We supply private-label camera drones to a large consumer electronics group, which renews our terms every year. For next season it wants a pocketable quadcopter with a camera, for first-time pilots.

1. Ready to fly, the aircraft weighs less than 250 g, the limit of its legal class.
2. It hovers for 0.3 h (18 min) on one charge of a 7.4 V battery and draws no more than 30 W in hover.
3. It folds by hand, propellers on, into a box of 145 x 180 x 95 mm. Opened, it holds its shape at full thrust with nothing for the user to lock.
4. A 1080p camera tilts by remote control from level to straight down within 2 s. The rotors' shaking must not spoil the picture.
5. It looks for obstacles all round, once every 3 s or faster.
6. It holds its place indoors without satellites, and finds its way back outdoors with them.
7. The battery comes out without tools, goes in one way only, and charges away from the aircraft from a USB Micro-B lead.
8. It survives 20 N from a finger that forces an arm past its end position, and 10 N at one foot, upward or sideways, in a hard landing.
9. Users can replace propeller blades and feet with hand tools.
10. It is used indoors and on dry days outdoors, at 0 to 40 °C.
11. We need 100,000 a year. Motors and battery cells must be standard sizes with at least two makers each, so that we can re-tender them yearly.
12. The maker has machining, sheet metal, die casting, plastic and rubber moulding, painting, printing and final assembly. Its regular suppliers cover electronics, springs, fasteners, cable sets, magnets, textiles and packaging.

---

## What 250 g and 30 W allow

At 250 g each rotor lifts 0.61 N. A 129 mm propeller sweeps 0.0130 m², so ideal hover power is 0.61 x √(0.61 / (2 x 1.225 x 0.0130)) = 2.7 W a rotor, 10.8 W in all. The electronics take about 5 W of the 30 W, so the drive needs 10.8/25 = 43% efficiency, to be measured.

Flight takes 30 W x 0.3 h = 9 Wh. Two 1,500 mAh pouch cells in series hold 11.1 Wh, so 81% is used. They weigh 62 g, a quarter of the aircraft. Cells of 2,000 mAh would add about 20 g and break the class limit.

## Getting large rotors into a small box

| Choice | Option | Result |
|---|---|---|
| Frame | Fixed arms, small rotors | Two rotors across 145 mm are at most 72 mm each; hover rises to 25 x 129/72 + 5 = 50 W. Out. |
| | **Folding arms, 129 mm rotors** | 30 W, if the drive reaches 43% |
| Obstacles | Fixed sensors | With 27° cones, 360/27 means 14 of them. Out. |
| | **One sensor on a turning head** | One sensor and a 2 g servo |
| Camera | Three-axis gimbal | Two more 2 g servos use up the mass margin. Out. |
| | **Tilt only, on soft mounts** | One servo |

The arms turn 130° about vertical pivots beside the fuselage, each 48 mm from pivot to motor. Folded, neighbouring pods stand 2.7 mm apart and the lugs of their legs closer still; a 50 mm arm would not fold. Open, 39 mm remains between the nearest propeller tips.

## An arm that holds itself open

Each arm root turns on a 6 mm post between a lower plate, moulded with the body, and a screwed upper plate. A sprung 3 mm ball in the arm enters a dimple that lies 6° past the stop, so it keeps pressing the arm against the stop. The spring gives 6.9 N/mm x 0.97 mm = 6.7 N. On a 30° flank at 5.8 mm radius that makes 6.7 x tan 30° x 5.8 = 22 N mm, against the motor's peak reaction of 13 N mm.

A finger's 20 N at the motor is 960 N mm. Open, a heel on the root bears on a pillar at about 10.4 mm radius: 92 N, or some 5 MPa over the face. Folded, the arm's flank lands on the body wall with about 86 N, and a rib backs it.

A 10 N upward load at the foot bends the arm's channel to about 10 MPa beside the root. It pries the upper plate up with about 40 N, which puts some 59 N on the post's screw; its thread in ABS should hold about 250 N. Under the battery, two keels join the rear hinges. In front, spars and a cross rib take the load.

## Rotors and their blades

| Axis | Needs | Has |
|---|---|---|
| Rotor | 13 mN m peak | 1504 motor, 2,300 rpm/V: 4.15 mN m/A, so 3.1 A, or 3.4 A with its no-load current, of its 4 A |
| Camera tilt | about 1 mN m (10 g at 10 mm), plus lead drag | 10 mN m, 15 peak |
| Head pan | friction and lead drag, to be measured | 10 mN m at 250°/s, 15 peak |
| Arm fold | hold 13 mN m | 22 mN m |

Each motor shaft runs in two 2 x 5 x 2.5 ball bearings. The blades pivot freely and are flung straight by the spin. At 12,000 rpm a blade pulls with about 60 N, roughly 4 mm above the bell. Its shoulder screw needs about 420 N of preload (240 N mm over the 0.57 mm kern radius of its ring-shaped seat) to stay seated, plus threadlocker.

## A steady camera and a turning eye

The camera's bracket rests on four hollow silicone dampers. With an estimated 0.5 N/mm each under 13 g, it bounces at √(4 x 500 / 0.013) / 2π = 62 Hz. Hover shakes at 133 Hz, so roughly a quarter of the motion gets through. The tilt servo sits inside the camera and turns itself about a fixed cap. The legs are long enough that the camera's lowest corner clears the ground by 5 mm in mid-tilt.

The head's time-of-flight sensor looks up 9°, so that its cone passes over the rotors. A ring magnet and an angle sensor give its bearing. A loop of wire serves instead of a slip ring, which limits the head to 180° each way. A downward flow camera sits in the belly, and the satellite receiver under the roof.

## Pieces and processes

At 100,000 a year, moulding tools pay for integrated hinges, bosses and channels.

| Pieces | Material | Process | What it asks of the shape |
|---|---|---|---|
| Body, shell, nose, belly, key, hinge plates, arms, legs, camera, head, battery case | ABS | Injection moulding | Draft; walls mostly 0.9 to 1.4 mm; notch edges lean 3° to avoid slides |
| Windows, panes | Tinted PC | Injection moulding, polished tool | Gate on a hidden lug |
| Blades | PA6-GF30 | Injection moulding | Parting along both edges; two hands |
| Dampers | Silicone | Pressed | Thin enough to strip off a pin |
| Pressure-sensor pad | Foam | Die cut | Flat |
| Detent springs | Spring steel | Coiled | – |
| Blade screws | 23MnB4 | Headed, rolled, hardened, plated, thread coated with threadlocker | 3.2 mm shoulder |
| Boards | FR4 | Reflowed | – |

Bought: motors, cells, servos, camera modules, receiver, battery connector, magnet, sensor window, thermistor, heat-shrink sleeves, balls, standard screws and the slipping hex key for spare blades.

## Wires through moving joints

Three wires from each motor run down the arm and leave past a round lip. A bow in the lower plate pays out as they wind on the arm's bearing tube. The camera's ribbon and servo lead loop in the nose. The head's leads cross the battery in a trough. Motor and flow-camera leads plug in from below, the others from above.

## Building and mending

Arms are completed first: motor, wires, cover, leg. Each goes on its post, then spring, ball and upper plate. Boards, bracket, nose, camera, top, belly, battery and blades follow. Two screws release a leg, and a 2 mm hex key a blade.

The battery slides between walls with 0.2 mm a side. An off-centre rib keys it, and a pinched latch releases it.

## Check against the brief

1. Below 250 g: to be tested. My estimates add up to 249.5 g with screw threads counted solid, about 248 g without. My own aim of 230 g is missed. First articles must be weighed. Under 1% is left for scatter in cells and mouldings, so the walls must first lose weight.
2. Hover 0.3 h at 30 W: to be tested; the battery's 11.1 Wh cover the 9 Wh when new and warm, but what it gives at 0 °C must be measured.
3. Folding: box met, at about 130 x 162 x 85 mm with the blades laid along the arms. Hold at full thrust met by calculation, 22 against 13 N mm. The rear arms must fold first, or the leg lugs brush.
4. Camera: tilt met at the servo's rated 60°/s, 1.5 s. Picture to be tested; spinning up passes through the 62 Hz bounce.
5. All-round look: missed in part, as low obstacles lie below the cone. This stays open: a second turning sensor must look out below the rotors, once weight is saved for it elsewhere, or the buyer must say if the upper view is enough. The 3 s are met only if the head's drag, not yet measured, stays below 10 mN m. The head must swing back after each sweep, so directions near its turning point wait while it turns 2 x (360 - 27) = 666°. At 180°/s that would take 3.7 s; the pan servo's rated 250°/s makes it 2.7 s, with 0.3 s left for reversing. The servo is ordered at 0.08 s per 60° unloaded, or 750°/s, of which a third is left at 10 of its 15 mN m. One heavier than 2 g would eat into the 2 g left below the class limit.
6. Position holding and return: to be tested.
7. Battery: met, with a finger latch, a 0.9 mm key rib against 0.25 mm of play, and a charging board behind a USB Micro-B opening in its case.
8. 20 N and 10 N: to be tested. The stop pillar, which bends under its 92 N, and the hinges are the weak spots. Before release the bending at the pillar's foot must be worked out, and so must the sideways 10 N, which twists the open arm channel with about 10 x 44 = 440 N mm, as its shear centre lies some 44 mm above the foot.
9. Replacement: met for feet, with two screws; open for blades, as a new blade's screw needs fresh threadlocker and about 0.17 N m (0.2 x 420 N x 2 mm) to reach its preload. A beginner can't feel that torque and a loose blade can fly off and injure someone, so spare blades come with new screws, coated like the first ones, and a 2 mm hex key that slips at a set torque when tightening but not when loosening. The coat changes the friction, so before release that torque must be measured on such screws. The key isn't in the model yet.
10. Dry use, 0 to 40 °C: to be tested for heat; the vents rule out rain.
11. Standard cells: 803060 is a standard size, but two makers must be found for it at 1,500 mAh and 25C, as most such cells are built for low currents. Motors: 1504 is a standard size, but it is to be confirmed that two makers tap the bell alike, with two M2 holes 10.6 mm apart. The range sensor has a single maker. Volume: the processes suit it.
12. Processes: within the maker's and its suppliers' trades, but for the ultrasonic weld of the battery case, which the maker must confirm.

design.py (build123d, millimetres) builds the pieces and their assembly, and ends with product, the parts list, where each made piece names the folder of its shop programs. Its other words: bodies: what moves as one, the first standing still; joins: how the copies of a body hold; joints: a tree, each at 0 in the pose drawn; stops: copies that meet at the end of a range; followers: pushed along until they touch; springs: their two ends; cables: drawn only; order: each copy with the way it comes from, and how far; show: about six seconds of the product at work; limbs: a latch, tab or flap that bends as part of its piece; yearly: how many are made in a year; spec: the ratings, loads, sizes and flows of such a product; drives: what moves each axis; tools: tool points with their payload; balances: it walks, flies, swims or balances. Part 1 of 3:

FILE: design.py
"""Folding camera quadcopter of the 250 g class. The nose points to -y; the origin lies on the floor, under the middle of the rotors."""

from functools import cache
from math import cos, radians, sin, tan

from build123d import *


UP, DOWN, FORE, AFT = (0, 0, 1), (0, 0, -1), (0, -1, 0), (0, 1, 0)
SIDES = (1, -1)  # left, right
WALL = 1.2
SHELL_WALL, SMALL_WALL, PANEL = 0.95, 0.9, 1.05  # of the upper shell; of legs and camera rear; the belly's floor and the battery's roof
DRAFT = 0.7
COVE, TIGHT_COVE, RIB_COVE = 0.6, 0.5, 0.3  # inside corners: between walls, where walls stand close, at the roots of ribs
SHUT_OFF = 3  # lean of a notch's edges, where cavity and core shut on each other
GAP = 0.15  # between mouldings

# Tapping screws: diameter, pilot, clearance hole, counterbore, boss
BIG, BIG_PILOT, BIG_CLEAR, BIG_SINK, BIG_BOSS = 1.7, 1.35, 1.9, 3.6, 3.6
SMALL, SMALL_PILOT, SMALL_CLEAR, SMALL_SINK, SMALL_BOSS = 1.4, 1.1, 1.6, 3.1, 3.2

# Fuselage heights
TOP, CHIN, SEAM, FLOOR, DECK = 58, 44.5, 34.5, 29.3, 1.4
BELLY, BELLY_LAND = 20.5, 0.9
NOSE, BULKHEAD, BULKHEAD_HALF, TAIL = -83.2, -54, 24.25, 55.5
# Its facets, left side: a point, the way the facet looks in plan, and how far it looks up
ROOF = [((0, 0, TOP), 0, 90), ((0, 0, TOP), 90, 84.2), ((19.5, 0, TOP), 0, 76)]
FRONT_FACETS = (*ROOF, ((30.3, 0, SEAM), 0, 2), ((30.3, -19, SEAM), 40, 2), ((0, -73.5, TOP), -90, 61), ((0, NOSE, 51), -90, 5),
                ((30, -69.5, 46), -45, 18), ((15.5, -73.5, TOP), -45, 58))
REAR_FACETS = (*ROOF, ((24.5, -9, SEAM), 3.5, 1.5), ((19.8, -8, TOP), 4.8, 23), ((0, TAIL, SEAM), 90, 2), ((0, -30, SEAM), -90, 0))
FRONT_ROUND, REAR_ROUND = 3.5, 1.8
TRAY = [(30.3, BULKHEAD - 1), (30.3, -19), (24.7, -12.4), (20.55, TAIL)]
CAP_SEAM = [(15.5, -73.5), (32.5, -58.8)]
CHIN_RISE_Y, CHIN_RISE = -74.5, 36
WINDOW_AT = (22, -75.5, 51)
WINDOW_TOP = [(-10.2, 1.0), (-5, 3.2), (1, 4.2), (6, 3.9), (9.6, 1.4), (10.3, -1.5)]
WINDOW_FOOT = [(10.3, -1.5), (8.5, -4.0), (4, -4.7), (-1, -3.9), (-6, -1.6), (-10.2, 1.0)]
GATE_LUG = (2.4, 1)  # width and height of the lug that keeps the gate of a window or pane off its seam
VENT_Y, VENTS, VENT_PITCH, VENT = -55.2, 12, 2.35, (5.2, 1.25)
KEY_Y, KEY_D = -32.7, 10
KEY_SCREW_X, KEY_LEAF = 16, (52.4, 53.5)
GRILLE_Y, GRILLE_PITCH, GRILLE_HOLE, LABEL_Y = 33.5, 2.3, 1.1, 45.5
SCOOP_X, SCOOP_Y = (11.6, 14.4), 41
SIDE_SEAM_Y, SIDE_SEAM_LOW, SIDE_SEAM_L, PIP = 25, -3.6, 20, (19.2, 28.5, 49.5)
# Spars that carry the arms' moments
KEELS, KEEL_T, KEEL_LOW, KEEL_TAPER = [(31, 46.2), (27, 49.8)], 1.8, 20.8, (15.5, 32)
SPAR_T, SPAR_TOP, CROSS_RIB_TOP = 1.6, 40.8, 38
FRONT_SPAR_X, NOTCH_Y, NOTCH_Z = 26.4, (-40.6, 36), 37.4
FRONT_WIRE_WAY, REAR_WIRE_WAY = (8.2, -47.3), (19.4, 27)  # the motors' plugs pass the floor here
# Screw places
SHELL_FRONT, SHELL_FRONT_Z = (24.8, -29), 46
SHELL_REAR, SHELL_REAR_Z = (19.8, 4), 38.5
CAP_SCREW, CAP_SCREW_Z = (5.5, -76.5), 49
BELLY_SCREWS, BELLY_SCREW_Z = [(13.2, -47.2), (11, 30.5)], 23.3
BELLY_PLAN = [(22, -53.5), (22, 15), (20.8, 37.5)]

# Arms and hinges
FRONT_PIVOT, REAR_PIVOT, SWEEP, FOLD = (50.4, -60), (45.4, 60), 30, 130
ARM, ARM_LOW, ARM_TOP, ROOT_R = 48, 32, 41, 7.1
PLATE_HALF, PLATE_REACH, CHEEK_REACH, PLATE_T = 8.75, 26, 28.2, 3.2
CHEEK_TOP, PLATE_LOW = ARM_LOW - 0.1, ARM_TOP + 0.1
NOTCH_GAP = 0.55  # at the foot of the upper shell's notches; 0.15 is left beside the upper plate
POST_D, POST_SPLIT, STUB_SCREW = 6, 36, -18.5  # the post's lower half stands on the body and carries the arm while the plate goes on
WELL_FLOOR = FLOOR + WALL + 0.2
HINGE_SCREWS = [(0, 32.8), (STUB_SCREW, FLOOR + 1.5)]  # along the plate, and the height of the seat
BALL_D, BALL_AT, BALL_CLICK, SPRING_SEAT = 3, 5.8, 0.55, 33.6
DIMPLE_FLANK, DIMPLE_PAST = 30, 6  # each dimple lies past its stop, so that the greased ball presses the arm against it
BALL_Z = PLATE_LOW + BALL_CLICK - BALL_D / 2
HEEL_R, HEEL_ANGLE, STOP_FROM, STOP_PLAY, PILLAR_T = 11.5, 28, 9.3, 0.05, 2.3  # the open arm's heel bears on a pillar
MOUTH_X, MOUTH_Y, MOUTH_H, LIP_D, LIP_Y = (-9, -0.9), (-3, 8), 3.6, 4, 5.1  # the wires leave the arm here, past a round lip
COVER_SCREWS, POD_SCREW, POD_CAP_Z, POD_CAP_T = (13.5, 29.5), 7.9, 33.3, 1.6
POD_D, POD_TOP, POD_RIM, POD_WELL, MOTOR_Z = 23.2, 47, 1.8, 20.2, 42.5
SLEEVE_AT, SLEEVE_L, SLEEVE_T, WIRE_PITCH = (21.5, -4.1), 8, 1.5, 0.9
COVER_T, BRACE_T, BRACE_ANGLE, WEB_T, WEB_ANGLE, FOLD_RIB_X = 1.1, 1.2, 35, 2, 225, 12.4
BRACE_LOW = ARM_LOW + COVER_T + SLEEVE_T  # the cover holds the sleeve against the braces
LUG_W, LUG_TOP, LUG_R = 5.4, 38.5, 13
LEG_TOP, LEG_FOOT = (4.7, 8.6, 9.4), (5.5, 6.3, 7.0)  # offset from the motor's axis, along the arm, across
# Corner, pivot, heading, sense of folding, sense of the rotor, rotor angle, each blade's angle from radial
CORNERS = [("front left", FRONT_PIVOT, -SWEEP, 1, -1, 39, (81, -27)),
           ("front right", (-FRONT_PIVOT[0], FRONT_PIVOT[1]), 180 + SWEEP, -1, 1, 112, (-60, 66)),
           ("rear left", REAR_PIVOT, SWEEP, -1, 1, 140, (48, -55)),
           ("rear right", (-REAR_PIVOT[0], REAR_PIVOT[1]), 180 - SWEEP, 1, -1, 29, (-52, 79))]

# Motor 1504 and blades
BELL_D, MOTOR_H, MOTOR_PCD, SHAFT_D, BEARING = 18.5, 11.5, 9, 2, (5, 2.5)
BEARING_Z = (0.6, 5.8)
BLADE_AT, EYE_D, EYE_H, EYE_SEAT, BLADE_Z = 5.3, 6.2, 6.3, 4.9, 4.4
SHOULDER_D, SHOULDER_L, HEAD_D, HEAD_H, THREAD_D, THREAD_L = 3.2, EYE_SEAT + 0.25, 4.1, 1.3, 2, 2.4
# Radius, leading edge, trailing edge, pitch angle, thickness
BLADE_ROWS = [(1.2, 2.0, -2.0, 20, 2.2), (4, 2.9, -3.1, 22, 2.0), (8, 5.0, -6.2, 22, 1.6), (13, 6.6, -8.7, 20, 1.4), (20, 7.2, -9.5, 17.5, 1.3),
              (30, 7.0, -8.7, 14, 1.2), (41, 5.9, -6.9, 11, 1.1), (50, 4.6, -4.9, 9.5, 1.0), (55, 3.7, -3.6, 9, 1.0), (58, 2.6, -2.1, 8.5, 0.95), (59, 1.4, -0.8, 8.5, 0.9)]
BLADE_EDGE, THREAD_RELIEF = 0.8, 0.6
ROOT_RIBS, ROOT_RIB_R = (0.15, 0.78), (4.5, 7)  # two short ribs on each root: their share of the chord, and their radii
BLADE_SWING, BLADES_MEET = 120, 182  # a blade swings from radial until it meets the other's eye, or the other blade

# Servo, 2 g: case along, across and high, its output
SERVO_L, SERVO_W, SERVO_H = 13.4, 6.2, 14.5
SPLINE_D, SPLINE_ROOT, SPLINE_TEETH, SPLINE_L = 3, 2.6, 15, 2.7  # the servo's 3 mm 15-tooth spline

# Camera, about its tilt axis
TILT_Y, TILT_Z, CAMERA_R = -70, 28.5, 14
FACE_Y, CAMERA_SPLIT = -19, -6.5
# Station, then half width and height of the top corner, the waist and the bottom corner
CAMERA_ROWS = [(CAMERA_SPLIT, (12.7, 14.2), (13, -2.5), (10, -14.2)), (-13, (12.3, 13.6), (12.4, -2.5), (9.3, -14)), (FACE_Y, (11.2, 11.6), (10.6, -2.5), (7.9, -13.3))]
UPPER_PANE, LOWER_PANE = [(9.6, 10.1), (9.1, -1.2)], [(8.9, -2.6), (6.6, -11.8)]
CAMERA_LINE_X, BEZEL, PANE_SLIT = 9.6, (0.7, 0.4), (-7.3, 4.6, 8, 1.1)
PANE_Y, PANE_T, LENS_Z, LENS_D, DUMMY_Z, DUMMY_D = -18.3, 1.1, 4.4, 7.4, -7.2, 5.8
CAMERA_SCREW, TILT_SERVO_X, JOURNAL_D = (9.5, 8), 8, 6
LEG_X, BRACKET_Z, BRACKET_Y, CAP_X = (13.6, 15.2), 49.9, (-4.2, 13.2), 19
CAP_PEG = (7.3, -3)  # behind and below the tilt axis, where a driver passes under the hinge
DAMPERS, DAMPER_NECK, DAMPER_BALL, DAMPER_BARB, DAMPER_WALL = [(9.2, -70.3), (9.2, -60.5)], 5, 7.6, 6.2, 0.5
LIGHT_AT, LIGHT_BOARD = (21.6, -68.8), (9, 6.5, 1)

# Obstacle head, about its pan axis
PAN_Y, PLINTH, PLINTH_Y, PLINTH_TOP = -8.5, (23.2, 29), -6.1, 63.2
NECK_HALF, NECK_Y, NECK_SEAM, NECK_TOP = 8.1, (-8.5, 11.5), 68, 71.4
HEAD_HALF, HEAD_Y, HEAD_Z, EYE_Z, HEAD_BOSS_Y = 9.8, (-8.9, 15.8), (71.5, 84.8), 77.4, 2.7
PAN_SERVO_Z, PLINTH_SCREW, HUB_D, TROUGH_Y = 52.3, (6.1, -5), 5.4, -19
MAGNET = (9, 6, 1)  # stands still round the hub; the head reads its bearing from it
HEAD_SCREW_X, HEAD_SCREW_Z, HEAD_POST_Y = 4.3, 75.2, (7.7, 13.3)
HORN_SEAT, PLUG_WAY, LEAD_Y = PAN_SERVO_Z + SERVO_H + SPLINE_L, (5.6, 3.2), 5.7  # a four-pole JST SH plug passes each way
RANGE_BOARD, RANGE_AT, RANGE_RISE = (16.4, 8, 1), (0, -3.25, 76.6), 9  # the sensor looks up, so that its 27 degree cone passes over the rotors
SENSOR_H, LENS_GAP, LENS_T, RANGE_LENS_D = 1.56, 0.3, 0.8, 7.6  # a VL53L1X under its flat cover window

# Battery and boards
BATTERY_HALF, BATTERY_Y, BATTERY_Z, BATTERY_SPLIT, CASE = 16.75, (-21, TAIL + 0.6), (30.6, 49.7), 36.5, 1
CELL, CELL_Y, CELL_Z = (30, 60, 8), 23.6, BATTERY_Z[0] + CASE  # 1.05 stays free above the cells for their swelling
TUNNEL, TUNNEL_T, TUNNEL_FRONT_TOP, ROOF_RAIL_X = BATTERY_HALF + 0.2, 1.5, 35.5, 13  # walls and rails lead the battery on to its plug
KEY_RIB_X, KEY_RIB = 7.5, (1.2, 0.9)  # lets the battery in one way only
LATCH_ROOT, LATCH_Y, LATCH_END, LATCH_HALF, LATCH_Z = (39.5, 42), 55, 66, 6, (27.9, 29.3)
BARB, BARB_HALF, BARB_L, CATCH_END, CHANNEL_Z = 0.95, 4, 2.2, 57.4, (26.15, LATCH_Z[0] - GAP)
DIRECTOR, MOULDED_RIM = (0.5, 0.25), BATTERY_SPLIT - 0.12  # the ridge on the base's rim that melts in the ultrasonic weld
CHARGE_BOARD, CHARGE_AT = (30.6, 12, 1), (0, -13.7, 34)
BLADES_Z, BLADES_X, PLUG_Y = 37.5, 3, -23.8
MAIN_BOARD, MAIN_AT, MAIN_HOLES = (34, 66, 1), (0, -10.5, 26.2), (14, 30)
VIDEO_BOARD, VIDEO_AT, VIDEO_HOLES, SWITCH_H = (37, 29, 0.8), (0, -38, 40.5), (15.5, 11.5), 1.9  # the switch is a C&K KMR2 of 3 N
BRIDGES, PHASE_PITCH = [(-9.2, -21), (9.2, -21), (-9.2, 21), (9.2, 21)], 3.5  # on the main board
MOTOR_SOCKETS = [(-FRONT_WIRE_WAY[0], -29.7), (FRONT_WIRE_WAY[0], -29.7), (-FRONT_WIRE_WAY[0], 29.7), (FRONT_WIRE_WAY[0], 29.7)]
LINK_SOCKET, FLOW_SOCKET, AERIAL_HOLE, FLAT_PITCH = (0, -30), (0, 29.7), (-15.2, -2), 1.2  # motors and flow camera have Molex Pico-EZmate plugs
VIDEO_SOCKETS = {"camera": (0, -4.6), "right light": (-13.5, -5.5), "left light": (13.5, -5.5), "link": (-12.3, 0.2), "tilt": (12, 0.2),
                 "receiver": (-9, 5.8), "range": (-6, 11.3), "pan": (7, 11.3)}
LIGHT_HOLES, CELL_HOLES = [(-3, 0.6), (3, 0.6)], [(-3, 3.8), (0, 4.3), (-7.4, 3.8)]
THERMISTOR, THERMISTOR_AT, THERMISTOR_HOLES = (2.4, 1.4, 3.2), (2.8, CELL_Y - CELL[1] / 2, 43), [(2, 4.4), (3.6, 4.4)]
BAROMETER, FOAM, FOAM_T, FOAM_R = (11, 10.5), 6, 2, 0.5  # the pressure sensor's place on the main board, and its pad
FOAM_AT = (-BAROMETER[0], BAROMETER[1] + MAIN_AT[1], BELLY + 2.25)
FLOW_Y, RECEIVER_Y = 27.5, -44.3


# ---------------------------------------------------------------- features

def peg(at, d, length, way=UP, draft=DRAFT, mode=Mode.ADD):
    """A round boss that is d across at its start and narrows by the draft along its way."""
    plane = Plane(at, z_dir=way)
    end = d / 2 - length * tan(radians(draft))
    add(Solid.make_cone(d / 2, end, length, plane) if draft else Solid.make_cylinder(d / 2, length, plane), mode=mode)


def bore(at, d, length, way=UP, draft=0):
    peg(at, d, length, way, draft, Mode.SUBTRACT)


def pilot(at, d, depth, way=UP):
    """The cored hole of a tapping screw, with its lead-in."""
    bore(at, d, depth, way, 0.5 if depth > 7 else 0)
    bore(at, d + 0.5, 0.3, way, 45)


def outline(points, r=0):
    with BuildSketch() as sketch:
        Polygon(*points, align=None)
        if r:
            fillet(sketch.vertices(), r)
    return sketch.face()


def prism(face, z0, z1, draft=0, mode=Mode.ADD, plane=Plane.XY):
    """The face raised (or sunk) from z0 to z1 of the plane, narrowing by the draft."""
    solid = extrude(face, amount=abs(z1 - z0), taper=draft, mode=Mode.PRIVATE).solid()
    if solid.center().Z * (z1 - z0) < 0:
        solid = solid.mirror(Plane.XY)
    add(plane.offset(z0) * solid, mode=mode)


def slab(x, y, z, draft=0, r=0, mode=Mode.ADD, plane=Plane.XY):
    """A block between two x, two y and from the first z to the second."""
    prism(outline([(x[0], y[0]), (x[1], y[0]), (x[1], y[1]), (x[0], y[1])], r), *z, draft, mode, plane)


def pocket(x, y, z, draft=0, r=0, plane=Plane.XY):
    slab(x, y, z, draft, r, Mode.SUBTRACT, plane)


def inside_corners(builder):
    """The edges at which two faces of the piece meet in a sharp hollow."""
    normals, corners = {}, ShapeList()
    for face in builder.faces():
        for edge in face.edges():
            normal = face.normal_at(edge @ 0.5)
            if edge in normals and normal.cross(edge % 0.5).dot(normals[edge]) > 0.6:
                corners.append(edge)
            normals[edge] = normal
    return corners


def corners_at(builder, z, length=0):
    """Those of some length that lie on one level: round a floor, or under a ceiling."""
    return inside_corners(builder).filter_by(lambda edge: edge.length > length and all(abs((edge @ t).Z - z) < 0.01 for t in (0, 0.5, 1)))


def upright_corners(builder, height=3):
    """Those that run along the mould's pull, where one wall or rib meets another."""
    return inside_corners(builder).filter_by(lambda edge: abs((edge @ 1).Z - (edge @ 0).Z) > height)


def about(middle, size):
    return middle - size / 2, middle + size / 2


def both(half):
    """A left half's corners, closed by their mirror images."""
    return [*half, *[(-x, y) for x, y in reversed(half)]]


def pairs(*places):
    return [(s * x, y) for x, y in places for s in SIDES]


def way(heading, rise=0):
    return Vector(cos(radians(heading)) * cos(radians(rise)), sin(radians(heading)) * cos(radians(rise)), sin(radians(rise)))


def station(y):
    """A cross-section's plane: x across, z up, looking forward."""
    return Plane((0, y, 0), x_dir=(1, 0, 0), z_dir=FORE)


def hinge(k):
    return Pos(*CORNERS[k][1], 0) * Rot(0, 0, CORNERS[k][2])


def board_holes(at, holes):
    return pairs((holes[0], at[1] - holes[1]), (holes[0], at[1] + holes[1]))


def phase_hole(k, i):
    """Where phase i of motor k leaves its switches, in the main board's own coordinates."""
    x, y = BRIDGES[k]
    return x, y + (i - 1) * PHASE_PITCH * (1 if x > 0 else -1)


# ---------------------------------------------------------------- fuselage

def faceted(facets, r, inset):
    """A block cut back to its facets, with every edge rounded."""
    with BuildPart() as block:
        with Locations((0, 0, 50)):
            Box(100, 220, 60)
        for (x, y, z), heading, rise in facets:
            for s in SIDES if x else SIDES[:1]:
                n = way(heading if s > 0 else 180 - heading, rise)
                split(bisect_by=Plane(Vector(s * x, y, z) - n * r, z_dir=n), keep=Keep.BOTTOM)
        offset(amount=r - inset, kind=Kind.ARC)
    return block.part


@cache
def nose_skin(inset=0):
    return faceted(FRONT_FACETS, FRONT_ROUND, inset)


@cache
def skin(inset=0):
    with BuildPart() as hull:
        add(nose_skin(inset))
        add(faceted(REAR_FACETS, REAR_ROUND, inset))
    return hull.part


def roof(y):
    """The plane of the sloping rear roof, at y."""
    slope = 90 - ROOF[1][2]
    return Plane((0, y, TOP - y * tan(radians(slope))), x_dir=(1, 0, 0), z_dir=way(90, 90 - slope))


def roof_z(y):
    return roof(y).origin.Z


def flank(side, y):
    """The plane of the waist's upper facet, at y; its second axis runs up the slope."""
    (x, y0, z), heading, rise = REAR_FACETS[4]
    x += (y0 - y) * tan(radians(heading)) + 6 * tan(radians(rise))
    heading = heading if side > 0 else 180 - heading
    return Plane((side * x, y, z - 6), x_dir=way(heading + 90), z_dir=way(heading, rise))


def cap_plan(grow):
    (x0, y0), (x1, y1) = CAP_SEAM
    return outline(both([(x0 - 0.4 * grow, y0 + grow), (x1, y1 + 1.3 * grow), (x1, NOSE - 5)]))


def chin_profile(z0, z1):
    """What lies between z0 and z1 above the chin's underside, which rises toward the nose."""
    rise, lean = 14 * tan(radians(CHIN_RISE)), tan(radians(CHIN_RISE / 2))
    line = lambda z: [(-50, CHIN + z), (CHIN_RISE_Y + min(z, 5) * lean, CHIN + z), (CHIN_RISE_Y - 14 + min(z, 5) * lean, CHIN + z + rise)]
    return outline([*line(z0), *reversed(line(z1))])


def window_plane(side):
    x, y, z = WINDOW_AT
    return Plane((side * x, y, z), x_dir=way(45 * side), z_dir=way(-90 + 45 * side))


def window_plan(side, inset=0):
    fit = lambda points: [(side * u * (1 - inset / 8), v * (1 - inset / 4.5)) for u, v in points]
    with BuildSketch() as leaf:
        with BuildLine():
            Spline(*fit(WINDOW_TOP), tangents=((side, 0.5), (0, -1)))
            Spline(*fit(WINDOW_FOOT), tangents=((0, -1), (-side, 0.7)))
        make_face()
    return leaf.face()


def plate_end(hand, n, reach):
    """Where a line n beside a hinge plate's middle is `reach` inboard of the pivot."""
    return (-(reach + hand * n * sin(radians(SWEEP))) / cos(radians(SWEEP)), n)


def plate_plan(hand, half=PLATE_HALF, reach=PLATE_REACH):
    with BuildSketch() as plan:
        with BuildLine():
            Polyline((0, half), plate_end(hand, half, reach), plate_end(hand, -half, reach), (0, -half))
            ThreePointArc((0, -half), (half, 0), (0, half))
        make_face()
    return plan.face()


@cache
def hinge_notch(hand):
    with BuildPart() as notch:
        prism(plate_plan(hand, PLATE_HALF + NOTCH_GAP, PLATE_REACH + 2.5), SEAM - 1, CHIN, SHUT_OFF)
    return notch.part


def battery_mouth():
    with BuildPart() as mouth:
        slab(about(0, 2 * BATTERY_HALF + 1.2), about(TAIL, 6), (CHIN - 1, BATTERY_Z[1] + GAP), SHUT_OFF)
        slab(about(KEY_RIB_X, KEY_RIB[0] + 0.9), about(TAIL, 5), (BATTERY_Z[1], BATTERY_Z[1] + KEY_RIB[1] + 0.25), SHUT_OFF)
    return mouth.part


def trough(width, back, low, draft):
    """The way of the head's leads, from its leaning front end back toward the servo."""
    with BuildPart() as block:
        slab(about(0, width), (TROUGH_Y - 1, back), (low, TOP + 1), -draft)
        split(bisect_by=Plane((0, TROUGH_Y - GAP, TOP), z_dir=way(90, SHUT_OFF)), keep=Keep.TOP)
    return block.part


@cache
def shell_room():
    with BuildPart() as room:
        add(skin(SHELL_WALL))
        for x, y in pairs(SHELL_FRONT):
            bore((x, y, SHELL_FRONT_Z), BIG_BOSS, 12, UP, -DRAFT)
        for x, y in pairs(SHELL_REAR):
            bore((x, y, SHELL_REAR_Z), BIG_BOSS, TOP - SHELL_REAR_Z, UP, -DRAFT)
            pocket(about(x * 1.1, 3.9), about(y, 2.4), (SHELL_REAR_Z, TOP), -DRAFT)  # ties the boss to the wall
        bore((KEY_SCREW_X, KEY_Y, KEY_LEAF[1]), SMALL_BOSS, 4, UP, -DRAFT)
        pocket(about(0, 33), about(VENT_Y, 9.4), (TOP - SHELL_WALL - 0.55, TOP), r=1)  # backs the vents' recess
        pocket(about(0, SERVO_W + 2.4), (PAN_Y - SERVO_W / 2 - 1.2, PAN_Y - SERVO_W / 2 + SERVO_L + 1.2), (PAN_SERVO_Z - 1.1, TOP), -DRAFT)
        add(trough(PLUG_WAY[0] + 2.2, PAN_Y, PAN_SERVO_Z - 1.1, DRAFT), mode=Mode.SUBTRACT)
        for s in SIDES:
            pocket(about(s * ROOF_RAIL_X, 0.9), (TROUGH_Y, SCOOP_Y + 12), (BATTERY_Z[1] + 0.2, TOP), -0.5)
            pocket((s * (SCOOP_X[0] - 1.7), s * 17), (SCOOP_Y - 1.7, TAIL), (roof_z(TAIL) - 2, TOP))
    return room.part


def make_upper_shell():
    with BuildPart() as shell:
        add(skin())
        add(shell_room(), mode=Mode.SUBTRACT)
        under_roof = inside_corners(shell).filter_by_position(Axis.Y, TROUGH_Y, SCOOP_Y + 8).filter_by_position(Axis.X, -ROOF_RAIL_X - 1, ROOF_RAIL_X + 1)
        fillet(under_roof.filter_by(lambda edge: edge.length > 6), RIB_COVE)
        fillet(inside_corners(shell).filter_by_position(Axis.Y, VENT_Y - 5, SHELL_FRONT[1] + BIG_BOSS), RIB_COVE)  # vents' pad, front bosses
        fillet(inside_corners(shell).filter_by_position(Axis.Y, *about(SHELL_REAR[1], 2 * BIG_BOSS)).filter_by(lambda edge: abs(edge.center().X) > TUNNEL), RIB_COVE)
        slab(about(0, 17), (-7.5, LABEL_Y - GRILLE_Y + 4.5), (-SHELL_WALL, -SHELL_WALL - 0.2), 25, 2, plane=roof(GRILLE_Y))  # backs the tail's recesses
        split(bisect_by=Plane.XY.offset(SEAM), keep=Keep.TOP)
        prism(cap_plan(GAP), SEAM, TOP + 1, mode=Mode.SUBTRACT)
        pocket((-40, 40), (NOSE, -50), (SEAM - 1, CHIN))
        for k, corner in enumerate(CORNERS):  # notches for the hinge plates
            add(hinge(k) * hinge_notch(corner[3]), mode=Mode.SUBTRACT)
        add(battery_mouth(), mode=Mode.SUBTRACT)
        pocket(about(0, 46), (TAIL - 5, TAIL + 3), (SEAM - 1, CHIN))
        # vents in their recess, power key, creases
        pocket(about(0, 31), about(VENT_Y, 7.6), (TOP, TOP - 0.5), 25, 1)
        with BuildSketch(Plane.XY.offset(TOP)):
            with Locations((0, VENT_Y)), GridLocations(VENT_PITCH, 0, VENTS, 1):
                SlotOverall(*VENT, rotation=90)
        extrude(amount=-2.5, mode=Mode.SUBTRACT)
        bore((0, KEY_Y, TOP), KEY_D + 0.4, 2, DOWN)
        for s in SIDES:
            pocket(about(s * 18.7, 0.5), (-56, -9), (TOP - 0.2, TOP + 1))
        # well of the pan servo, a trough that carries the head's leads over the battery, holes for the plinth's screws
        pocket(about(0, SERVO_W + 0.2), (PAN_Y - SERVO_W / 2 - 0.1, PAN_Y - SERVO_W / 2 + SERVO_L + 0.1), (PAN_SERVO_Z, TOP + 1), -0.5, RIB_COVE)
        pocket(about(0, PLUG_WAY[0] - 1.6), (TROUGH_Y + 1, PAN_Y), (PAN_SERVO_Z, TOP + 1), -0.5)
        add(trough(PLUG_WAY[0], PAN_Y - SERVO_W / 2 - 1.3, PAN_SERVO_Z, 0.5), mode=Mode.SUBTRACT)
        for x, y in pairs(PLINTH_SCREW):
            bore((x, y, TOP), SMALL_CLEAR, 2, DOWN)
        # tail: grille, label recess, scoops, side seams and pips
        pocket(about(0, 15), about(0, 13), (1, -0.2), r=1, plane=roof(GRILLE_Y))
        with BuildSketch(Plane.XY.offset(TOP)):
            with Locations((0, GRILLE_Y)), GridLocations(GRILLE_PITCH, GRILLE_PITCH, 5, 5):
                Circle(GRILLE_HOLE / 2)
        extrude(amount=-7, mode=Mode.SUBTRACT)
        pocket(about(0, 13), about(0, 7), (1, -0.2), r=0.8, plane=roof(LABEL_Y))
        for s in SIDES:
            pocket((s * SCOOP_X[0], s * SCOOP_X[1]), (SCOOP_Y, TAIL + 1), (roof_z(TAIL) - 0.6, TOP), -15)
            pocket(about(0, 0.5), (SIDE_SEAM_LOW, 6), (1, -0.25), plane=flank(s, SIDE_SEAM_Y))
            pocket((0, s * SIDE_SEAM_L), (SIDE_SEAM_LOW, SIDE_SEAM_LOW + 0.5), (1, -0.2), plane=flank(s, SIDE_SEAM_Y))
            peg((s * PIP[0], PIP[1], PIP[2]), 2.2, 2.6, UP, 8)
        pilot((KEY_SCREW_X, KEY_Y, KEY_LEAF[1]), SMALL_PILOT, 3.5)
        for x, y in pairs(SHELL_FRONT):
            pilot((x, y, SHELL_FRONT_Z), BIG_PILOT, 9)
        for x, y in pairs(SHELL_REAR):
            pilot((x, y, SHELL_REAR_Z), BIG_PILOT, 9)
    return shell.part


@cache
def cap_room():
    with BuildPart() as room:
        add(nose_skin(WALL))
        for x, y in pairs(CAP_SCREW):
            bore((x, y, CAP_SCREW_Z), SMALL_BOSS, 9, UP, -DRAFT)
    return room.part


def nose_blank():
    """The nose cap without its windows."""
    with BuildPart() as tab:  # reaches under the upper shell
        slab(about(0, 22), (CAP_SEAM[0][1] - 3, CAP_SEAM[0][1] + 2.5), (TOP - WALL - 1.2, TOP - WALL - 0.1))
        slab(about(0, 22), (CAP_SEAM[0][1] - 3, CAP_SEAM[0][1] - GAP), (TOP - WALL - 0.1, TOP))
        add(nose_skin(WALL / 2), mode=Mode.INTERSECT)
    with BuildPart() as cap:
        add(nose_skin())
        add(cap_room(), mode=Mode.SUBTRACT)
        prism(cap_plan(-GAP), SEAM, TOP + 1, mode=Mode.INTERSECT)
        prism(chin_profile(0, 20), -40, 40, mode=Mode.INTERSECT, plane=Plane.YZ)
        add(tab.part)
        for x, y in pairs(CAP_SCREW):
            pilot((x, y, CAP_SCREW_Z), SMALL_PILOT, 5.5)
    return cap.part


def make_nose_cap():
    with BuildPart() as cap:
        add(nose_blank())
        for s in SIDES:
            prism(window_plan(s), -6, 4, mode=Mode.SUBTRACT, plane=window_plane(s))
    return cap.part


def window_skin(inset):
    return window_plane(1).location.inverse() * nose_skin(inset)


def make_left_window():
    """Lies in its facet's plane and looks along z."""
    with BuildPart() as window:
        add(window_skin(0.1))
        add(window_skin(WALL), mode=Mode.SUBTRACT)
        u, v = WINDOW_FOOT[2]
        slab(about(u, GATE_LUG[0]), about(v, 2), (0.4, -GATE_LUG[1]))  # takes the gate behind the cap's wall
        prism(window_plan(1, 0.05), -6, 4, mode=Mode.INTERSECT)
    return window.part


def make_right_window():
    with BuildPart() as window:
        add(make_left_window())
        mirror(about=Plane.YZ, mode=Mode.REPLACE)
    return window.part


@cache
def hinge_well(hand):
    """The wires' bow lies in it."""
    with BuildPart() as well:
        corners = [(-13.6, -5.6), (-13.6, 1.4), (-20, 6.8), plate_end(1, 6.8, 22.5), plate_end(1, -6.8, 22.5), (-14.6, -6.8)]
        prism(outline([(x, hand * y) for x, y in corners]), CHEEK_TOP, WELL_FLOOR)
        bore((STUB_SCREW, 0, FLOOR), 6.4, 3)
    return well.part


@cache
def hinge_stub(hand):
    """The lower hinge plate and its walls: the folded arm's flank lies on one, the open arm's heel on the other."""
    inner, flat = PLATE_HALF - 1.4, lambda v: (v.X, v.Y)
    land = lambda t: flat(way(FOLD) * t + way(FOLD + 90) * (ROOT_R + STOP_PLAY))
    pillar = lambda r, back: flat(way(180 + HEEL_ANGLE) * r + way(90 + HEEL_ANGLE) * (back + STOP_PLAY))
    sweep = HEEL_R + 0.45
    walls = {1: [(-19, PLATE_HALF), land(12.5), land(9.8), (-12, 1.8), (-13, 1.8), (-19.6, inner)],
             -1: [(-(sweep ** 2 - PLATE_HALF ** 2) ** 0.5, -PLATE_HALF), pillar(sweep, 0), pillar(STOP_FROM, 0), pillar(STOP_FROM, PILLAR_T), pillar(sweep + 0.6, PILLAR_T), (-13.2, -inner)]}
    with BuildPart() as stub:
        prism(plate_plan(hand, reach=CHEEK_REACH), CHEEK_TOP, FLOOR, 4)
        add(hinge_well(hand), mode=Mode.SUBTRACT)
        fillet(corners_at(stub, WELL_FLOOR), RIB_COVE)
        for s, nose in walls.items():
            end = max(plate_end(1, s * n, CHEEK_REACH)[0] for n in (PLATE_HALF, inner))
            with BuildSketch(mode=Mode.PRIVATE) as wall:
                add(outline([(x, hand * y) for x, y in ((end, s * PLATE_HALF), *nose, (end, s * inner))]))
                fillet(wall.vertices().sort_by_distance((nose[-1][0], hand * nose[-1][1], 0))[0], COVE)
            prism(wall.face(), CHEEK_TOP, PLATE_LOW, DRAFT)
        x, y = pillar(STOP_FROM, PILLAR_T)
        fillet(stub.edges().sort_by(lambda edge: (edge.center() - Vector(x, hand * y, (CHEEK_TOP + PLATE_LOW) / 2)).length)[0], LIP_D / 2 - 0.1)  # the wires slide over the pillar's back
        pocket((-11, -3.5), (-hand * 2, hand * 6), (FLOOR, CHEEK_TOP - 1.5), r=1.5)  # cored out
        with BuildSketch(Plane.XY.offset(FLOOR)):  # and round the post's foot
            SlotArc(CenterArc((0, 0), POST_D / 2 + 2.4, -90, 180), 3)
        extrude(amount=CHEEK_TOP - 1.5 - FLOOR, mode=Mode.SUBTRACT)
        fillet(corners_at(stub, CHEEK_TOP - 1.5), COVE)
        peg((0, 0, CHEEK_TOP), POST_D - GAP, POST_SPLIT - CHEEK_TOP, draft=0.5)
        chamfer(stub.edges().filter_by_position(Axis.Z, POST_SPLIT - 0.1, POST_SPLIT + 0.1).filter_by(GeomType.CIRCLE), 0.3)
        for (a, seat), top in zip(HINGE_SCREWS, (POST_SPLIT, CHEEK_TOP)):
            peg((a, 0, top), 3.4, 0.7, draft=10)  # spigot
            bore((a, 0, seat), BIG_SINK - 0.1, seat - FLOOR, DOWN, -DRAFT)
            bore((a, 0, seat), BIG_CLEAR, 5)
    return stub.part


def deck_plan():
    """The chin's reach: all that lies ahead of the bulkhead and the front hinge plates."""
    edge = [(hinge(0) * Pos(a, -PLATE_HALF - 0.2, 0)).position for a in (-26.5, -12)]
    return outline(both([(edge[0].X, edge[0].Y), (edge[1].X, edge[1].Y), (edge[1].X, NOSE - 5)]))


def light_plane(side):
    """A light board's back, looking out through its window."""
    return Plane((side * LIGHT_AT[0], LIGHT_AT[1], CHIN + DECK + LIGHT_BOARD[1] / 2), x_dir=way(45 * side), z_dir=way(-90 + 45 * side))


@cache
def chin():
    deck = CHIN + DECK
    with BuildPart() as plate:
        prism(chin_profile(0, DECK), -40, 40, plane=Plane.YZ)
        prism(deck_plan(), SEAM, TOP, mode=Mode.INTERSECT)
        add(nose_skin(WALL + GAP), mode=Mode.INTERSECT)
        for x, y in pairs(CAP_SCREW):
            peg((x, y, CAP_SCREW_Z), 5, CAP_SCREW_Z - CHIN, DOWN, -DRAFT)
        prism(chin_profile(-5, 0), -40, 40, mode=Mode.SUBTRACT, plane=Plane.YZ)
        for x, y in pairs(CAP_SCREW):
            bore((x, y, CAP_SCREW_Z - 1), SMALL_SINK, 5, DOWN, -DRAFT)
            bore((x, y, CAP_SCREW_Z), SMALL_CLEAR, 2, DOWN)
        for x, y in pairs(*DAMPERS):
            bore((x, y, CHIN), DAMPER_NECK, 2)
        pocket(about(0, 11), (-64, -57), (CHIN - 1, deck + 1), r=1.5)  # way for the camera's leads
        for s in SIDES:
            pocket((s * (LEG_X[0] - 0.7), s * (LEG_X[1] + 2.2)), (TILT_Y - 6, TILT_Y + 11), (CHIN - 1, deck + 3), r=0.8)  # the bracket's legs pass here
            foot = Plane(light_plane(s).origin, x_dir=light_plane(s).x_dir, z_dir=UP).offset(-LIGHT_BOARD[1] / 2)
            slab(about(0, 5), (-2.05, 1.05), (0, 1.8), plane=foot)
            pocket(about(0, 6), (-1.05, 0.05), (0, 2), plane=foot)  # slot for the light board
    return plate.part


def keels():
    """They join the rear hinges under the battery, and carry the channel that its latch runs in."""
    with BuildPart() as keel:
        for half, y in KEELS:
            slab(about(0, 2 * half), about(y, KEEL_T), (FLOOR, KEEL_LOW), DRAFT)
        for s in SIDES:
            prism(outline([(s * KEEL_TAPER[0], KEEL_LOW), (s * KEEL_TAPER[1], FLOOR), (s * KEEL_TAPER[1], KEEL_LOW)]), 0, -8, mode=Mode.SUBTRACT, plane=station(KEELS[0][1] - 2))
        slab(about(0, 2 * (LATCH_HALF + 0.4 + WALL)), (LATCH_ROOT[0] - 0.4 - WALL, CATCH_END), (FLOOR, CHANNEL_Z[0]), DRAFT)
        pocket(about(0, 2 * BARB_HALF + 1.2), (LATCH_Y - BARB_L - 0.8, LATCH_Y + GAP), (CHANNEL_Z[0], FLOOR))  # the barb drops in here
    return keel.part


def tunnel_mouth():
    """The notch in the tray's tail wall, seen along the battery."""
    floor = FLOOR + WALL
    return outline(both([(TUNNEL, floor), (TUNNEL + (SEAM - floor) * tan(radians(SHUT_OFF)), SEAM)]))


def make_main_body():
    floor, stop = FLOOR + WALL, BATTERY_Y[0] - 1.7
    with BuildPart() as body:
        tray = outline(both(TRAY), 1.6)
        prism(tray, SEAM, FLOOR, 8)
        prism(outline(both([(TRAY[0][0] - WALL, TRAY[0][1] + DECK), (TRAY[1][0] - WALL, TRAY[1][1] - 0.4), (TRAY[2][0] - WALL, TRAY[2][1] - 0.5), (TRAY[3][0] - WALL, TAIL - WALL)])),
              SEAM, floor, 8, Mode.SUBTRACT)
        for k, corner in enumerate(CORNERS):
            prism(plate_plan(corner[3], PLATE_HALF - 0.7, PLATE_REACH + 2), CHEEK_TOP, SEAM, mode=Mode.SUBTRACT, plane=Plane(hinge(k)))
            add(hinge(k) * hinge_well(corner[3]), mode=Mode.SUBTRACT)
            add(hinge(k) * hinge_stub(corner[3]))
        for s in SIDES:  # spars close each hinge and tie it to a shell screw; the rear ones wall the battery off from the wires
            wall = (s * TUNNEL, s * (TUNNEL + TUNNEL_T))
            pocket((s * TUNNEL, s * (REAR_WIRE_WAY[0] + 0.9)), about(NOTCH_Y[1], 8), (NOTCH_Z, PLATE_LOW + 1), -DRAFT)
            slab(wall, (SHELL_REAR[1], TAIL - 0.7), (floor, SPAR_TOP), 0.5)
            slab(wall, (stop, SHELL_REAR[1] + 1), (floor, TUNNEL_FRONT_TOP), 0.5)
            pocket(about(s * SHELL_REAR[0], 8), about(SHELL_REAR[1], BIG_BOSS + 1), (SHELL_REAR_Z, PLATE_LOW), -DRAFT)
            slab(about(s * FRONT_SPAR_X, SPAR_T), (BULKHEAD - 1.4, SHELL_FRONT[1]), (floor, SPAR_TOP), 0.5)
            pocket(about(s * FRONT_SPAR_X, 2), about(NOTCH_Y[0], 3.2), (NOTCH_Z, PLATE_LOW), -3)
        add(keels())
        pocket(about(0, 2 * LATCH_HALF + 0.8), (LATCH_ROOT[0] - 0.4, LATCH_END), (CHANNEL_Z[1], SEAM), -DRAFT)
        slab(about(0, 2 * SHELL_FRONT[0]), (PLUG_Y - 4.3, PLUG_Y - 2.65), (floor, CROSS_RIB_TOP), DRAFT)  # joins the front spars and backs the battery's plug
        front = TRAY[0][1]
        prism(outline([(front, SEAM), (front + DECK, SEAM), (front + DECK - 0.25, CHIN + DECK), (front - 0.25, CHIN + DECK)]), -BULKHEAD_HALF, BULKHEAD_HALF, plane=Plane.YZ)
        add(chin())
        for s in SIDES:  # ribs that brace the battery's walls and locate the upper shell
            slab((s * (TUNNEL + 0.5), s * 25.8), about(-16, 1.4), (floor, SEAM + 2.5), 0.5)
            slab((s * TUNNEL, s * (REAR_PIVOT[0] - PLATE_REACH - GAP)), (TAIL - 2, TAIL - 0.7), (floor, CHIN - GAP), 0.5)  # posts beside its mouth
            slab((s * 9, s * (TUNNEL + 0.5)), (stop, BATTERY_Y[0] - 0.1), (floor, floor + 3))  # the battery's stop
        for x, y in pairs(SHELL_FRONT):
            peg((x, y, floor), 6.6, SHELL_FRONT_Z - floor)
            bore((x, y, FLOOR), BIG_SINK + 0.5, SHELL_FRONT_Z - WALL - FLOOR, UP, DRAFT)
            bore((x, y, SHELL_FRONT_Z), BIG_CLEAR, 2, DOWN)
        for x, y in pairs(SHELL_REAR):
            peg((x, y, floor), 5.7, 1.5, draft=0)
            peg((x, y, floor), BIG_BOSS + 0.8, SHELL_REAR_Z - floor)
            bore((x, y, FLOOR), BIG_SINK, 1.6)
            bore((x, y, SHELL_REAR_Z), BIG_CLEAR + 0.2, 9, DOWN, 0.5)
        pocket(about(0, 2 * TUNNEL), (BATTERY_Y[0], TAIL + 1), (floor, CHIN), -0.5)
        for x, y in board_holes(VIDEO_AT, VIDEO_HOLES):
            peg((x, y, VIDEO_AT[2]), BIG_BOSS, VIDEO_AT[2] - floor, DOWN, -DRAFT)
            pilot((x, y, VIDEO_AT[2]), BIG_PILOT, 9, DOWN)
        for x, y in board_holes(MAIN_AT, MAIN_HOLES):
            peg((x, y, FLOOR), SMALL_BOSS + 0.2, FLOOR - MAIN_AT[2], DOWN)
            pilot((x, y, MAIN_AT[2]), SMALL_PILOT, 3.6)
        for x, y in pairs(*BELLY_SCREWS):
            peg((x, y, FLOOR), BIG_BOSS + 0.2, FLOOR - BELLY_SCREW_Z - 1.1, DOWN)
            pilot((x, y, BELLY_SCREW_Z + 1.1), BIG_PILOT, 5.45)
        # inside corners
        cross_rib = lambda edge: abs(edge.center().X) < 1 and abs(edge.center().Y - PLUG_Y) < 5
        fillet(corners_at(body, floor, 10).filter_by(cross_rib, reverse=True), COVE)  # tray and battery walls
        fillet(corners_at(body, floor, 10), RIB_COVE)  # cross rib
        fillet(corners_at(body, CHEEK_TOP, 7).filter_by(GeomType.LINE), TIGHT_COVE)  # hinge walls and spars; the stops stay flat to their feet
        fillet(corners_at(body, FLOOR, 4), TIGHT_COVE)  # keels and bosses
        fillet(corners_at(body, CHANNEL_Z[0]) + corners_at(body, CHIN, 10), COVE)
        fillet(corners_at(body, CHANNEL_Z[1]), RIB_COVE)  # the latch's channel
        fillet(upright_corners(body, 7).filter_by(lambda edge: abs(edge.center().Y - NOTCH_Y[0]) > 6), RIB_COVE)  # not where spar and hinge wall cross
        fillet(corners_at(body, floor, 7), RIB_COVE)  # short ribs
        prism(tunnel_mouth(), 0, -1, mode=Mode.SUBTRACT, plane=station(TAIL - 0.7))
        # floor: lattice, and ways for plugs and wires
        with BuildSketch(Plane.XY.offset(FLOOR)):
            with GridLocations(16.5, 6, 2, 5):
                RectangleRounded(13.5, 4.5, 1)
            with Locations((0, 21)), GridLocations(13.5, 6, 2, 2):
                SlotOverall(9.5, 4)
            with Locations((0, 31.5)):
                RectangleRounded(15, 7, 1.5)
            with Locations(*pairs((16.3, -33.5))):
                RectangleRounded(6.4, 6, 1.5)
            with Locations((0, PLUG_Y + 2.75)):
                RectangleRounded(15.4, 10.8, 0.5)
            with Locations((0, -40)):
                RectangleRounded(14, 7, 1.5)
            with Locations(*pairs(FRONT_WIRE_WAY)):
                RectangleRounded(5.4, 4.4, 1)
            with Locations((0, -32.5)), GridLocations(13.5, 6, 2, 1):
                SlotOverall(9.5, 4)
            with Locations(*pairs(REAR_WIRE_WAY)):
                RectangleRounded(1.8, 7, 0.5)
        extrude(amount=WALL + COVE, mode=Mode.SUBTRACT)
    return body.part


@cache
def belly_room():
    with BuildPart() as room:
        rim = 1.15
        plan = outline(both([(x - rim, y - rim * (y > 0) + rim * (y < -50)) for x, y in BELLY_PLAN]), 7.3 - rim)
        prism(plan, FLOOR, FLOOR - BELLY_LAND)
        prism(plan, FLOOR - BELLY_LAND, BELLY + PANEL, 30)
        fillet(room.edges().group_by(Axis.Z)[0], 2 * COVE)
        for x, y in pairs(*BELLY_SCREWS):
            bore((x, y, BELLY_SCREW_Z + 1.1), 5.8, 3.5, DOWN, -1)
        pocket(about(0, 11.4), (FLOW_Y - 3, FLOW_Y + 8), (BELLY, BELLY + 3.5))
        slab(about(0, 9.2), about(FLOW_Y, 9.2), (BELLY + 1.1, BELLY + 4))  # nest of the flow camera
        pocket(about(FOAM_AT[0], FOAM + 2.4), about(FOAM_AT[1], FOAM + 2.4), (BELLY, FOAM_AT[2] + 0.6), r=1.6)
        slab(about(FOAM_AT[0], FOAM + 0.4), about(FOAM_AT[1], FOAM + 0.4), (FOAM_AT[2], BELLY + 4), r=0.6)  # nest of the foam pad
    return room.part


def make_belly_cover():
    with BuildPart() as cover:
        prism(outline(both(BELLY_PLAN), 7.3), FLOOR, FLOOR - BELLY_LAND)
        prism(outline(both(BELLY_PLAN), 7.3), FLOOR - BELLY_LAND, BELLY, 30)
        add(belly_room(), mode=Mode.SUBTRACT)
        for x, y in pairs(*BELLY_SCREWS):
            bore((x, y, BELLY_SCREW_Z), BIG_SINK, 3, DOWN, -1)
            bore((x, y, BELLY_SCREW_Z), BIG_CLEAR, 2)
        bore((0, FLOW_Y, BELLY), 5.3, 2)
        pocket(about(FOAM_AT[0], FOAM), about(FOAM_AT[1], FOAM), (BELLY, BELLY + PANEL), r=1)  # cores out the pad's nest
        with BuildSketch(Plane.XY.offset(BELLY)):  # cooling slots under the drivers and regulators
            with Locations((0, -30), (0, -16), (0, 11)), GridLocations(3.4, 0, 9, 1):
                SlotOverall(11, 1.4, rotation=90)
        extrude(amount=PANEL, mode=Mode.SUBTRACT)
    return cover.part


def make_foam_pad():
    """Open-cell foam: the belly presses it over the pressure sensor, and it keeps the rotors' wash and the light out."""
    with BuildPart() as pad:
        slab(about(0, FOAM), about(0, FOAM), (0, FOAM_T), r=FOAM_R)
    return pad.part


def make_power_key():
    """About the key's axis; the leaf springs it back."""
    low, high = KEY_LEAF
    with BuildPart() as key:
        peg((0, 0, low), KEY_D + 0.1, TOP - low)
        slab((KEY_D / 2 - 0.5, KEY_SCREW_X), about(0, 2.4), KEY_LEAF)
        peg((KEY_SCREW_X, 0, low), 4.2, high - low, draft=0)
        bore((KEY_SCREW_X, 0, low), SMALL_CLEAR, high - low)
        bore((0, 0, low), KEY_D - 2.2, TOP - WALL - low, UP, DRAFT)
        peg((0, 0, TOP - WALL), 2.2, TOP - WALL - VIDEO_AT[2] - VIDEO_BOARD[2] - SWITCH_H - 0.25, DOWN)
    return key.part

# ---------------------------------------------------------------- arms

def hinge_plate(hand):
    top = PLATE_LOW + PLATE_T
    with BuildPart() as plate:
        prism(plate_plan(hand), PLATE_LOW, top, 4)
        fillet(plate.edges().group_by(Axis.Z)[-1], 0.9)
        prism(plate_plan(hand, PLATE_HALF - 2.5, 18), top, top - 0.5, 25, Mode.SUBTRACT)
        with BuildSketch(Plane.XY.offset(PLATE_LOW)):  # cored out, but for the ball's track
            Circle(ROOT_R)
            Circle(POST_D / 2 + 1.3, mode=Mode.SUBTRACT)
            add(outline([(0, 0), (-PLATE_HALF, 0), (-PLATE_HALF, -hand * PLATE_HALF), (PLATE_HALF, -hand * PLATE_HALF)]), mode=Mode.INTERSECT)
            add(outline([(-5, -hand * 4), (-5, 0), (-7.5, 0), (-7.5, hand * 4), (-11, hand * 4), (-11, -hand * 4)]))
            add(outline([(-11, 4), (-17, 6), plate_end(hand, 6, 24), plate_end(hand, -6, 24), (-17, -6), (-11, -4)]))
            fillet(vertices(), TIGHT_COVE)
        extrude(amount=PLATE_T - 1.7, mode=Mode.SUBTRACT)
        peg((0, 0, PLATE_LOW), POST_D, PLATE_LOW - POST_SPLIT, DOWN, 0.5)
        peg((STUB_SCREW, 0, top - 1.7), 5.6, top - 1.7 - CHEEK_TOP, DOWN)
        for a, foot in ((0, POST_SPLIT), (STUB_SCREW, CHEEK_TOP)):
            bore((a, 0, foot), 3.55, 0.8, UP, 10)
            pilot((a, 0, foot + 0.8), BIG_PILOT, top - 2.8 - foot)
        flank = radians(DIMPLE_FLANK)
        apex = BALL_CLICK + BALL_D / 2 * (1 / cos(flank) - 1) + BALL_AT * radians(DIMPLE_PAST) * tan(flank)
        for angle in (-DIMPLE_PAST, FOLD + DIMPLE_PAST):  # the ball clicks in here
            bore(way(hand * angle) * BALL_AT + Vector(0, 0, PLATE_LOW), 2 * apex / tan(flank), apex - 0.15, UP, 90 - DIMPLE_FLANK)
    return plate.part


def make_hinge_plate_a():
    """Front left and rear right."""
    return hinge_plate(1)


def make_hinge_plate_b():
    with BuildPart() as plate:
        add(hinge_plate(1))
        mirror(about=Plane.XZ, mode=Mode.REPLACE)
    return plate.part


def arm_plan(inset=0):
    r = ROOT_R - inset
    with BuildSketch() as plan:
        with BuildLine():
            Polyline((0, r), (ARM - 6, r), (ARM - 6, -r), (0, -r))
            ThreePointArc((0, -r), (-r, 0), (0, r))
        make_face()
    return plan.face()


def heel_plan():
    """The arm's outside: on the side away from the fold, its flank runs on into the heel."""
    face = lambda r: tuple(way(180 + HEEL_ANGLE) * r)[:2]
    with BuildSketch() as plan:
        with BuildLine():
            Polyline(face(ROOT_R), face(HEEL_R), (-(HEEL_R ** 2 - ROOT_R ** 2) ** 0.5, -ROOT_R), (ARM - 6, -ROOT_R), (ARM - 6, ROOT_R), (0, ROOT_R))
            ThreePointArc((0, ROOT_R), (-ROOT_R, 0), face(ROOT_R))
        make_face()
    return plan.face()


def lug_plan():
    """The leg's lug, seen along the arm."""
    r = LUG_W / 2
    with BuildSketch() as lug:
        with BuildLine():
            Polyline((-r, LUG_TOP - LUG_W / 2), (-r - 0.06, POD_CAP_Z + 0.5), (-r - 0.06, ARM_LOW - 0.8), (r + 0.06, ARM_LOW - 0.8), (r + 0.06, POD_CAP_Z + 0.5), (r, LUG_TOP - LUG_W / 2))
            ThreePointArc((r, LUG_TOP - LUG_W / 2), (0, LUG_TOP), (-r, LUG_TOP - LUG_W / 2))
        make_face()
    return lug.face()


def lug_notch():
    """The pod's notch for that lug: an arch whose flanks and outer end lean."""
    r, middle, low = LUG_W / 2 + 0.1, LUG_TOP - LUG_W / 2, ARM_LOW - 1
    y, z = r * cos(radians(SHUT_OFF)), middle + r * sin(radians(SHUT_OFF))
    foot = y + (z - low) * tan(radians(SHUT_OFF))
    with BuildPart() as notch:
        with BuildSketch(Plane.YZ.offset(ARM + 9)):
            with BuildLine():
                Polyline((-y, z), (-foot, low), (foot, low), (y, z))
                ThreePointArc((y, z), (0, middle + r), (-y, z))
            make_face()
        extrude(amount=LUG_R - 9)
        split(bisect_by=Plane((ARM + LUG_R - 0.1, 0, low), z_dir=way(0, SHUT_OFF)), keep=Keep.BOTTOM)
    return notch.part


def brace_plan():
    """A chevron from flank to flank through both bosses; it keeps the channel from twisting."""
    middle, angle, end = sum(COVER_SCREWS) / 2, radians(BRACE_ANGLE), ROOT_R - 0.5
    apex, half = (COVER_SCREWS[0] - middle) * tan(angle), BRACE_T / 2 / cos(angle)
    flank = lambda tip: [(middle - (end - tip) / tan(angle), end), (middle, tip), (middle + (end - tip) / tan(angle), end)]
    return outline([*flank(apex - half), *reversed(flank(apex + half))], 0.4)


def motor_holes(x=0):
    return [(x + p.X, p.Y) for p in (way(a) * MOTOR_PCD / 2 for a in range(45, 360, 90))]


def make_arm_a():
    """Front left and rear right: about its pivot, pointing along x."""
    ceiling, pod_floor, seat = ARM_TOP - WALL, MOTOR_Z - 1.5, POD_CAP_Z + POD_CAP_T
    with BuildPart() as pod:
        peg((ARM, 0, ARM_LOW), POD_D, POD_TOP - POD_RIM - ARM_LOW, draft=1)
        peg((ARM, 0, POD_TOP - POD_RIM), POD_D - 0.9, POD_RIM, draft=1)
        fillet(pod.edges().group_by(Axis.Z)[-1], 0.6)
    with BuildPart() as lip:
        peg((MOUTH_X[1], LIP_Y, ceiling), LIP_D + 0.1, ceiling - ARM_LOW, DOWN, 0.5)
        prism(heel_plan(), ARM_LOW, ARM_TOP, 1.5, Mode.INTERSECT)
    with BuildPart() as channel:
        prism(arm_plan(WALL), ARM_LOW, ceiling, 1.5)
        bore((ARM, 0, ceiling), POD_D + 0.2, ceiling - ARM_LOW, DOWN, 0.5)  # its end at the pod is drafted for the core too
    with BuildPart() as arm:
        prism(heel_plan(), ARM_LOW, ARM_TOP, 1.5)
        fillet(arm.edges().group_by(Axis.Z)[-1], 0.6)
        add(channel.part, mode=Mode.SUBTRACT)
        with BuildSketch(Plane.XY.offset(ARM_TOP)):
            with Locations((36, 0)):
                SlotOverall(30, 8.6)
        extrude(amount=-0.25, mode=Mode.SUBTRACT)
        add(pod.part)
        bore((ARM, 0, POD_TOP), POD_WELL, POD_TOP - MOTOR_Z, DOWN, 1)
        bore((ARM, 0, ARM_LOW), POD_D - 2 * WALL, pod_floor - ARM_LOW, UP, 1)
        fillet(corners_at(arm, pod_floor, POD_D) + corners_at(arm, MOTOR_Z, POD_D), COVE)
        # root: mouth for the wires, the bearing tube that they wind on as the arm folds, spring pocket
        pocket(MOUTH_X, MOUTH_Y, (ARM_LOW, ARM_LOW + MOUTH_H), SHUT_OFF)
        add(lip.part)
        peg((0, 0, ceiling), POST_D + 2.4, ceiling - ARM_LOW, DOWN)
        slab((POST_D / 2, ROOT_R - 0.7), about(0, WEB_T), (ceiling, ARM_LOW + MOUTH_H - 0.4), 0.5, plane=Plane((0, 0, 0), x_dir=way(WEB_ANGLE), z_dir=UP))  # ties the heel to the tube
        peg((BALL_AT, 0, ceiling), BALL_D + 2.4, ceiling - SPRING_SEAT + 1.1, DOWN)
        slab((BALL_AT, COVER_SCREWS[0]), about(0, BRACE_T), (ceiling, BRACE_LOW), 0.5)
        bore((0, 0, ARM_TOP), POST_D + 0.25, ARM_TOP - ARM_LOW, DOWN, 0.5)
        bore((0, 0, ARM_TOP), POST_D + 0.85, 0.4, DOWN, 45)
        bore((BALL_AT, 0, ARM_TOP), BALL_D + 0.25, ARM_TOP - SPRING_SEAT, DOWN, 0.5)
        slab(about(FOLD_RIB_X, BRACE_T), (0, ROOT_R - 0.7), (ceiling, BRACE_LOW), 0.5)  # backs the flank where the folded arm lands
        prism(brace_plan(), ceiling, BRACE_LOW, 0.5)
        for x in COVER_SCREWS:
            peg((x, 0, ceiling), SMALL_BOSS + 0.2, ceiling - ARM_LOW - 2.3, DOWN)
            pilot((x, 0, ARM_LOW + 2.3), SMALL_PILOT, 5)
        fillet(corners_at(arm, ceiling) + upright_corners(arm), WALL / 3)
        # pod: motor seat, ways for the wires, bosses and notch for the leg
        for x, y in motor_holes(ARM):
            bore((x, y, pod_floor), 2.2, 2)
        bore((ARM, 0, pod_floor), 4.6, 2)
        pocket(about(ARM - 8.4, 2.4), about(0, 5), (pod_floor - COVE, MOTOR_Z + COVE), r=0.8)
        pocket(about(ARM - 11, 2.8), about(0, 5), (ARM_LOW, ceiling - 1), DRAFT)
        for s in SIDES:
            peg((ARM, s * POD_SCREW, pod_floor), SMALL_BOSS + 0.2, pod_floor - seat, DOWN)
            slab(about(ARM, 1.6), (s * POD_SCREW, s * (POD_D / 2 - 0.7)), (pod_floor, seat), DRAFT)
            pilot((ARM, s * POD_SCREW, seat), SMALL_PILOT, 5.5)
        for a in range(45, 360, 90):  # the leg's cap bears on these
            slab((POD_SCREW, POD_D / 2 - 0.7), about(0, 1.3), (pod_floor, seat), DRAFT, plane=Plane((ARM, 0, 0), x_dir=way(a), z_dir=UP))
        add(lug_notch(), mode=Mode.SUBTRACT)
    return arm.part


def make_arm_b():
    with BuildPart() as arm:
        add(make_arm_a())
        mirror(about=Plane.XZ, mode=Mode.REPLACE)
    return arm.part


def make_arm_cover():
    with BuildPart() as cover:
        prism(arm_plan(WALL + GAP), ARM_LOW, ARM_LOW + COVER_T)
        split(bisect_by=Plane.YZ.offset(BALL_AT + 3), keep=Keep.TOP)
        bore((ARM, 0, ARM_LOW), POD_D + 2 * GAP, 2)
        fillet(cover.edges().filter_by(Axis.Z).group_by(Axis.X)[-1], TIGHT_COVE)
        for x in COVER_SCREWS:
            peg((x, 0, ARM_LOW), SMALL_SINK + 2, 2.3, draft=0)
            bore((x, 0, ARM_LOW), SMALL_SINK, 1.3)
            bore((x, 0, ARM_LOW), SMALL_CLEAR, 3)
    return cover.part


def leg_section(row, z, inset=0):
    x, a, b = row[0], row[1] / 2 - inset, row[2] / 2 - inset
    c = 0.42 * a
    half = [(a, b - 1.3 * c), (a - c, b), (c - a, b), (-a, b - 1.3 * c)]
    return Pos(x, 0, z) * outline([*half, *[(u, -v) for u, v in reversed(half)]], 0.3 * a)
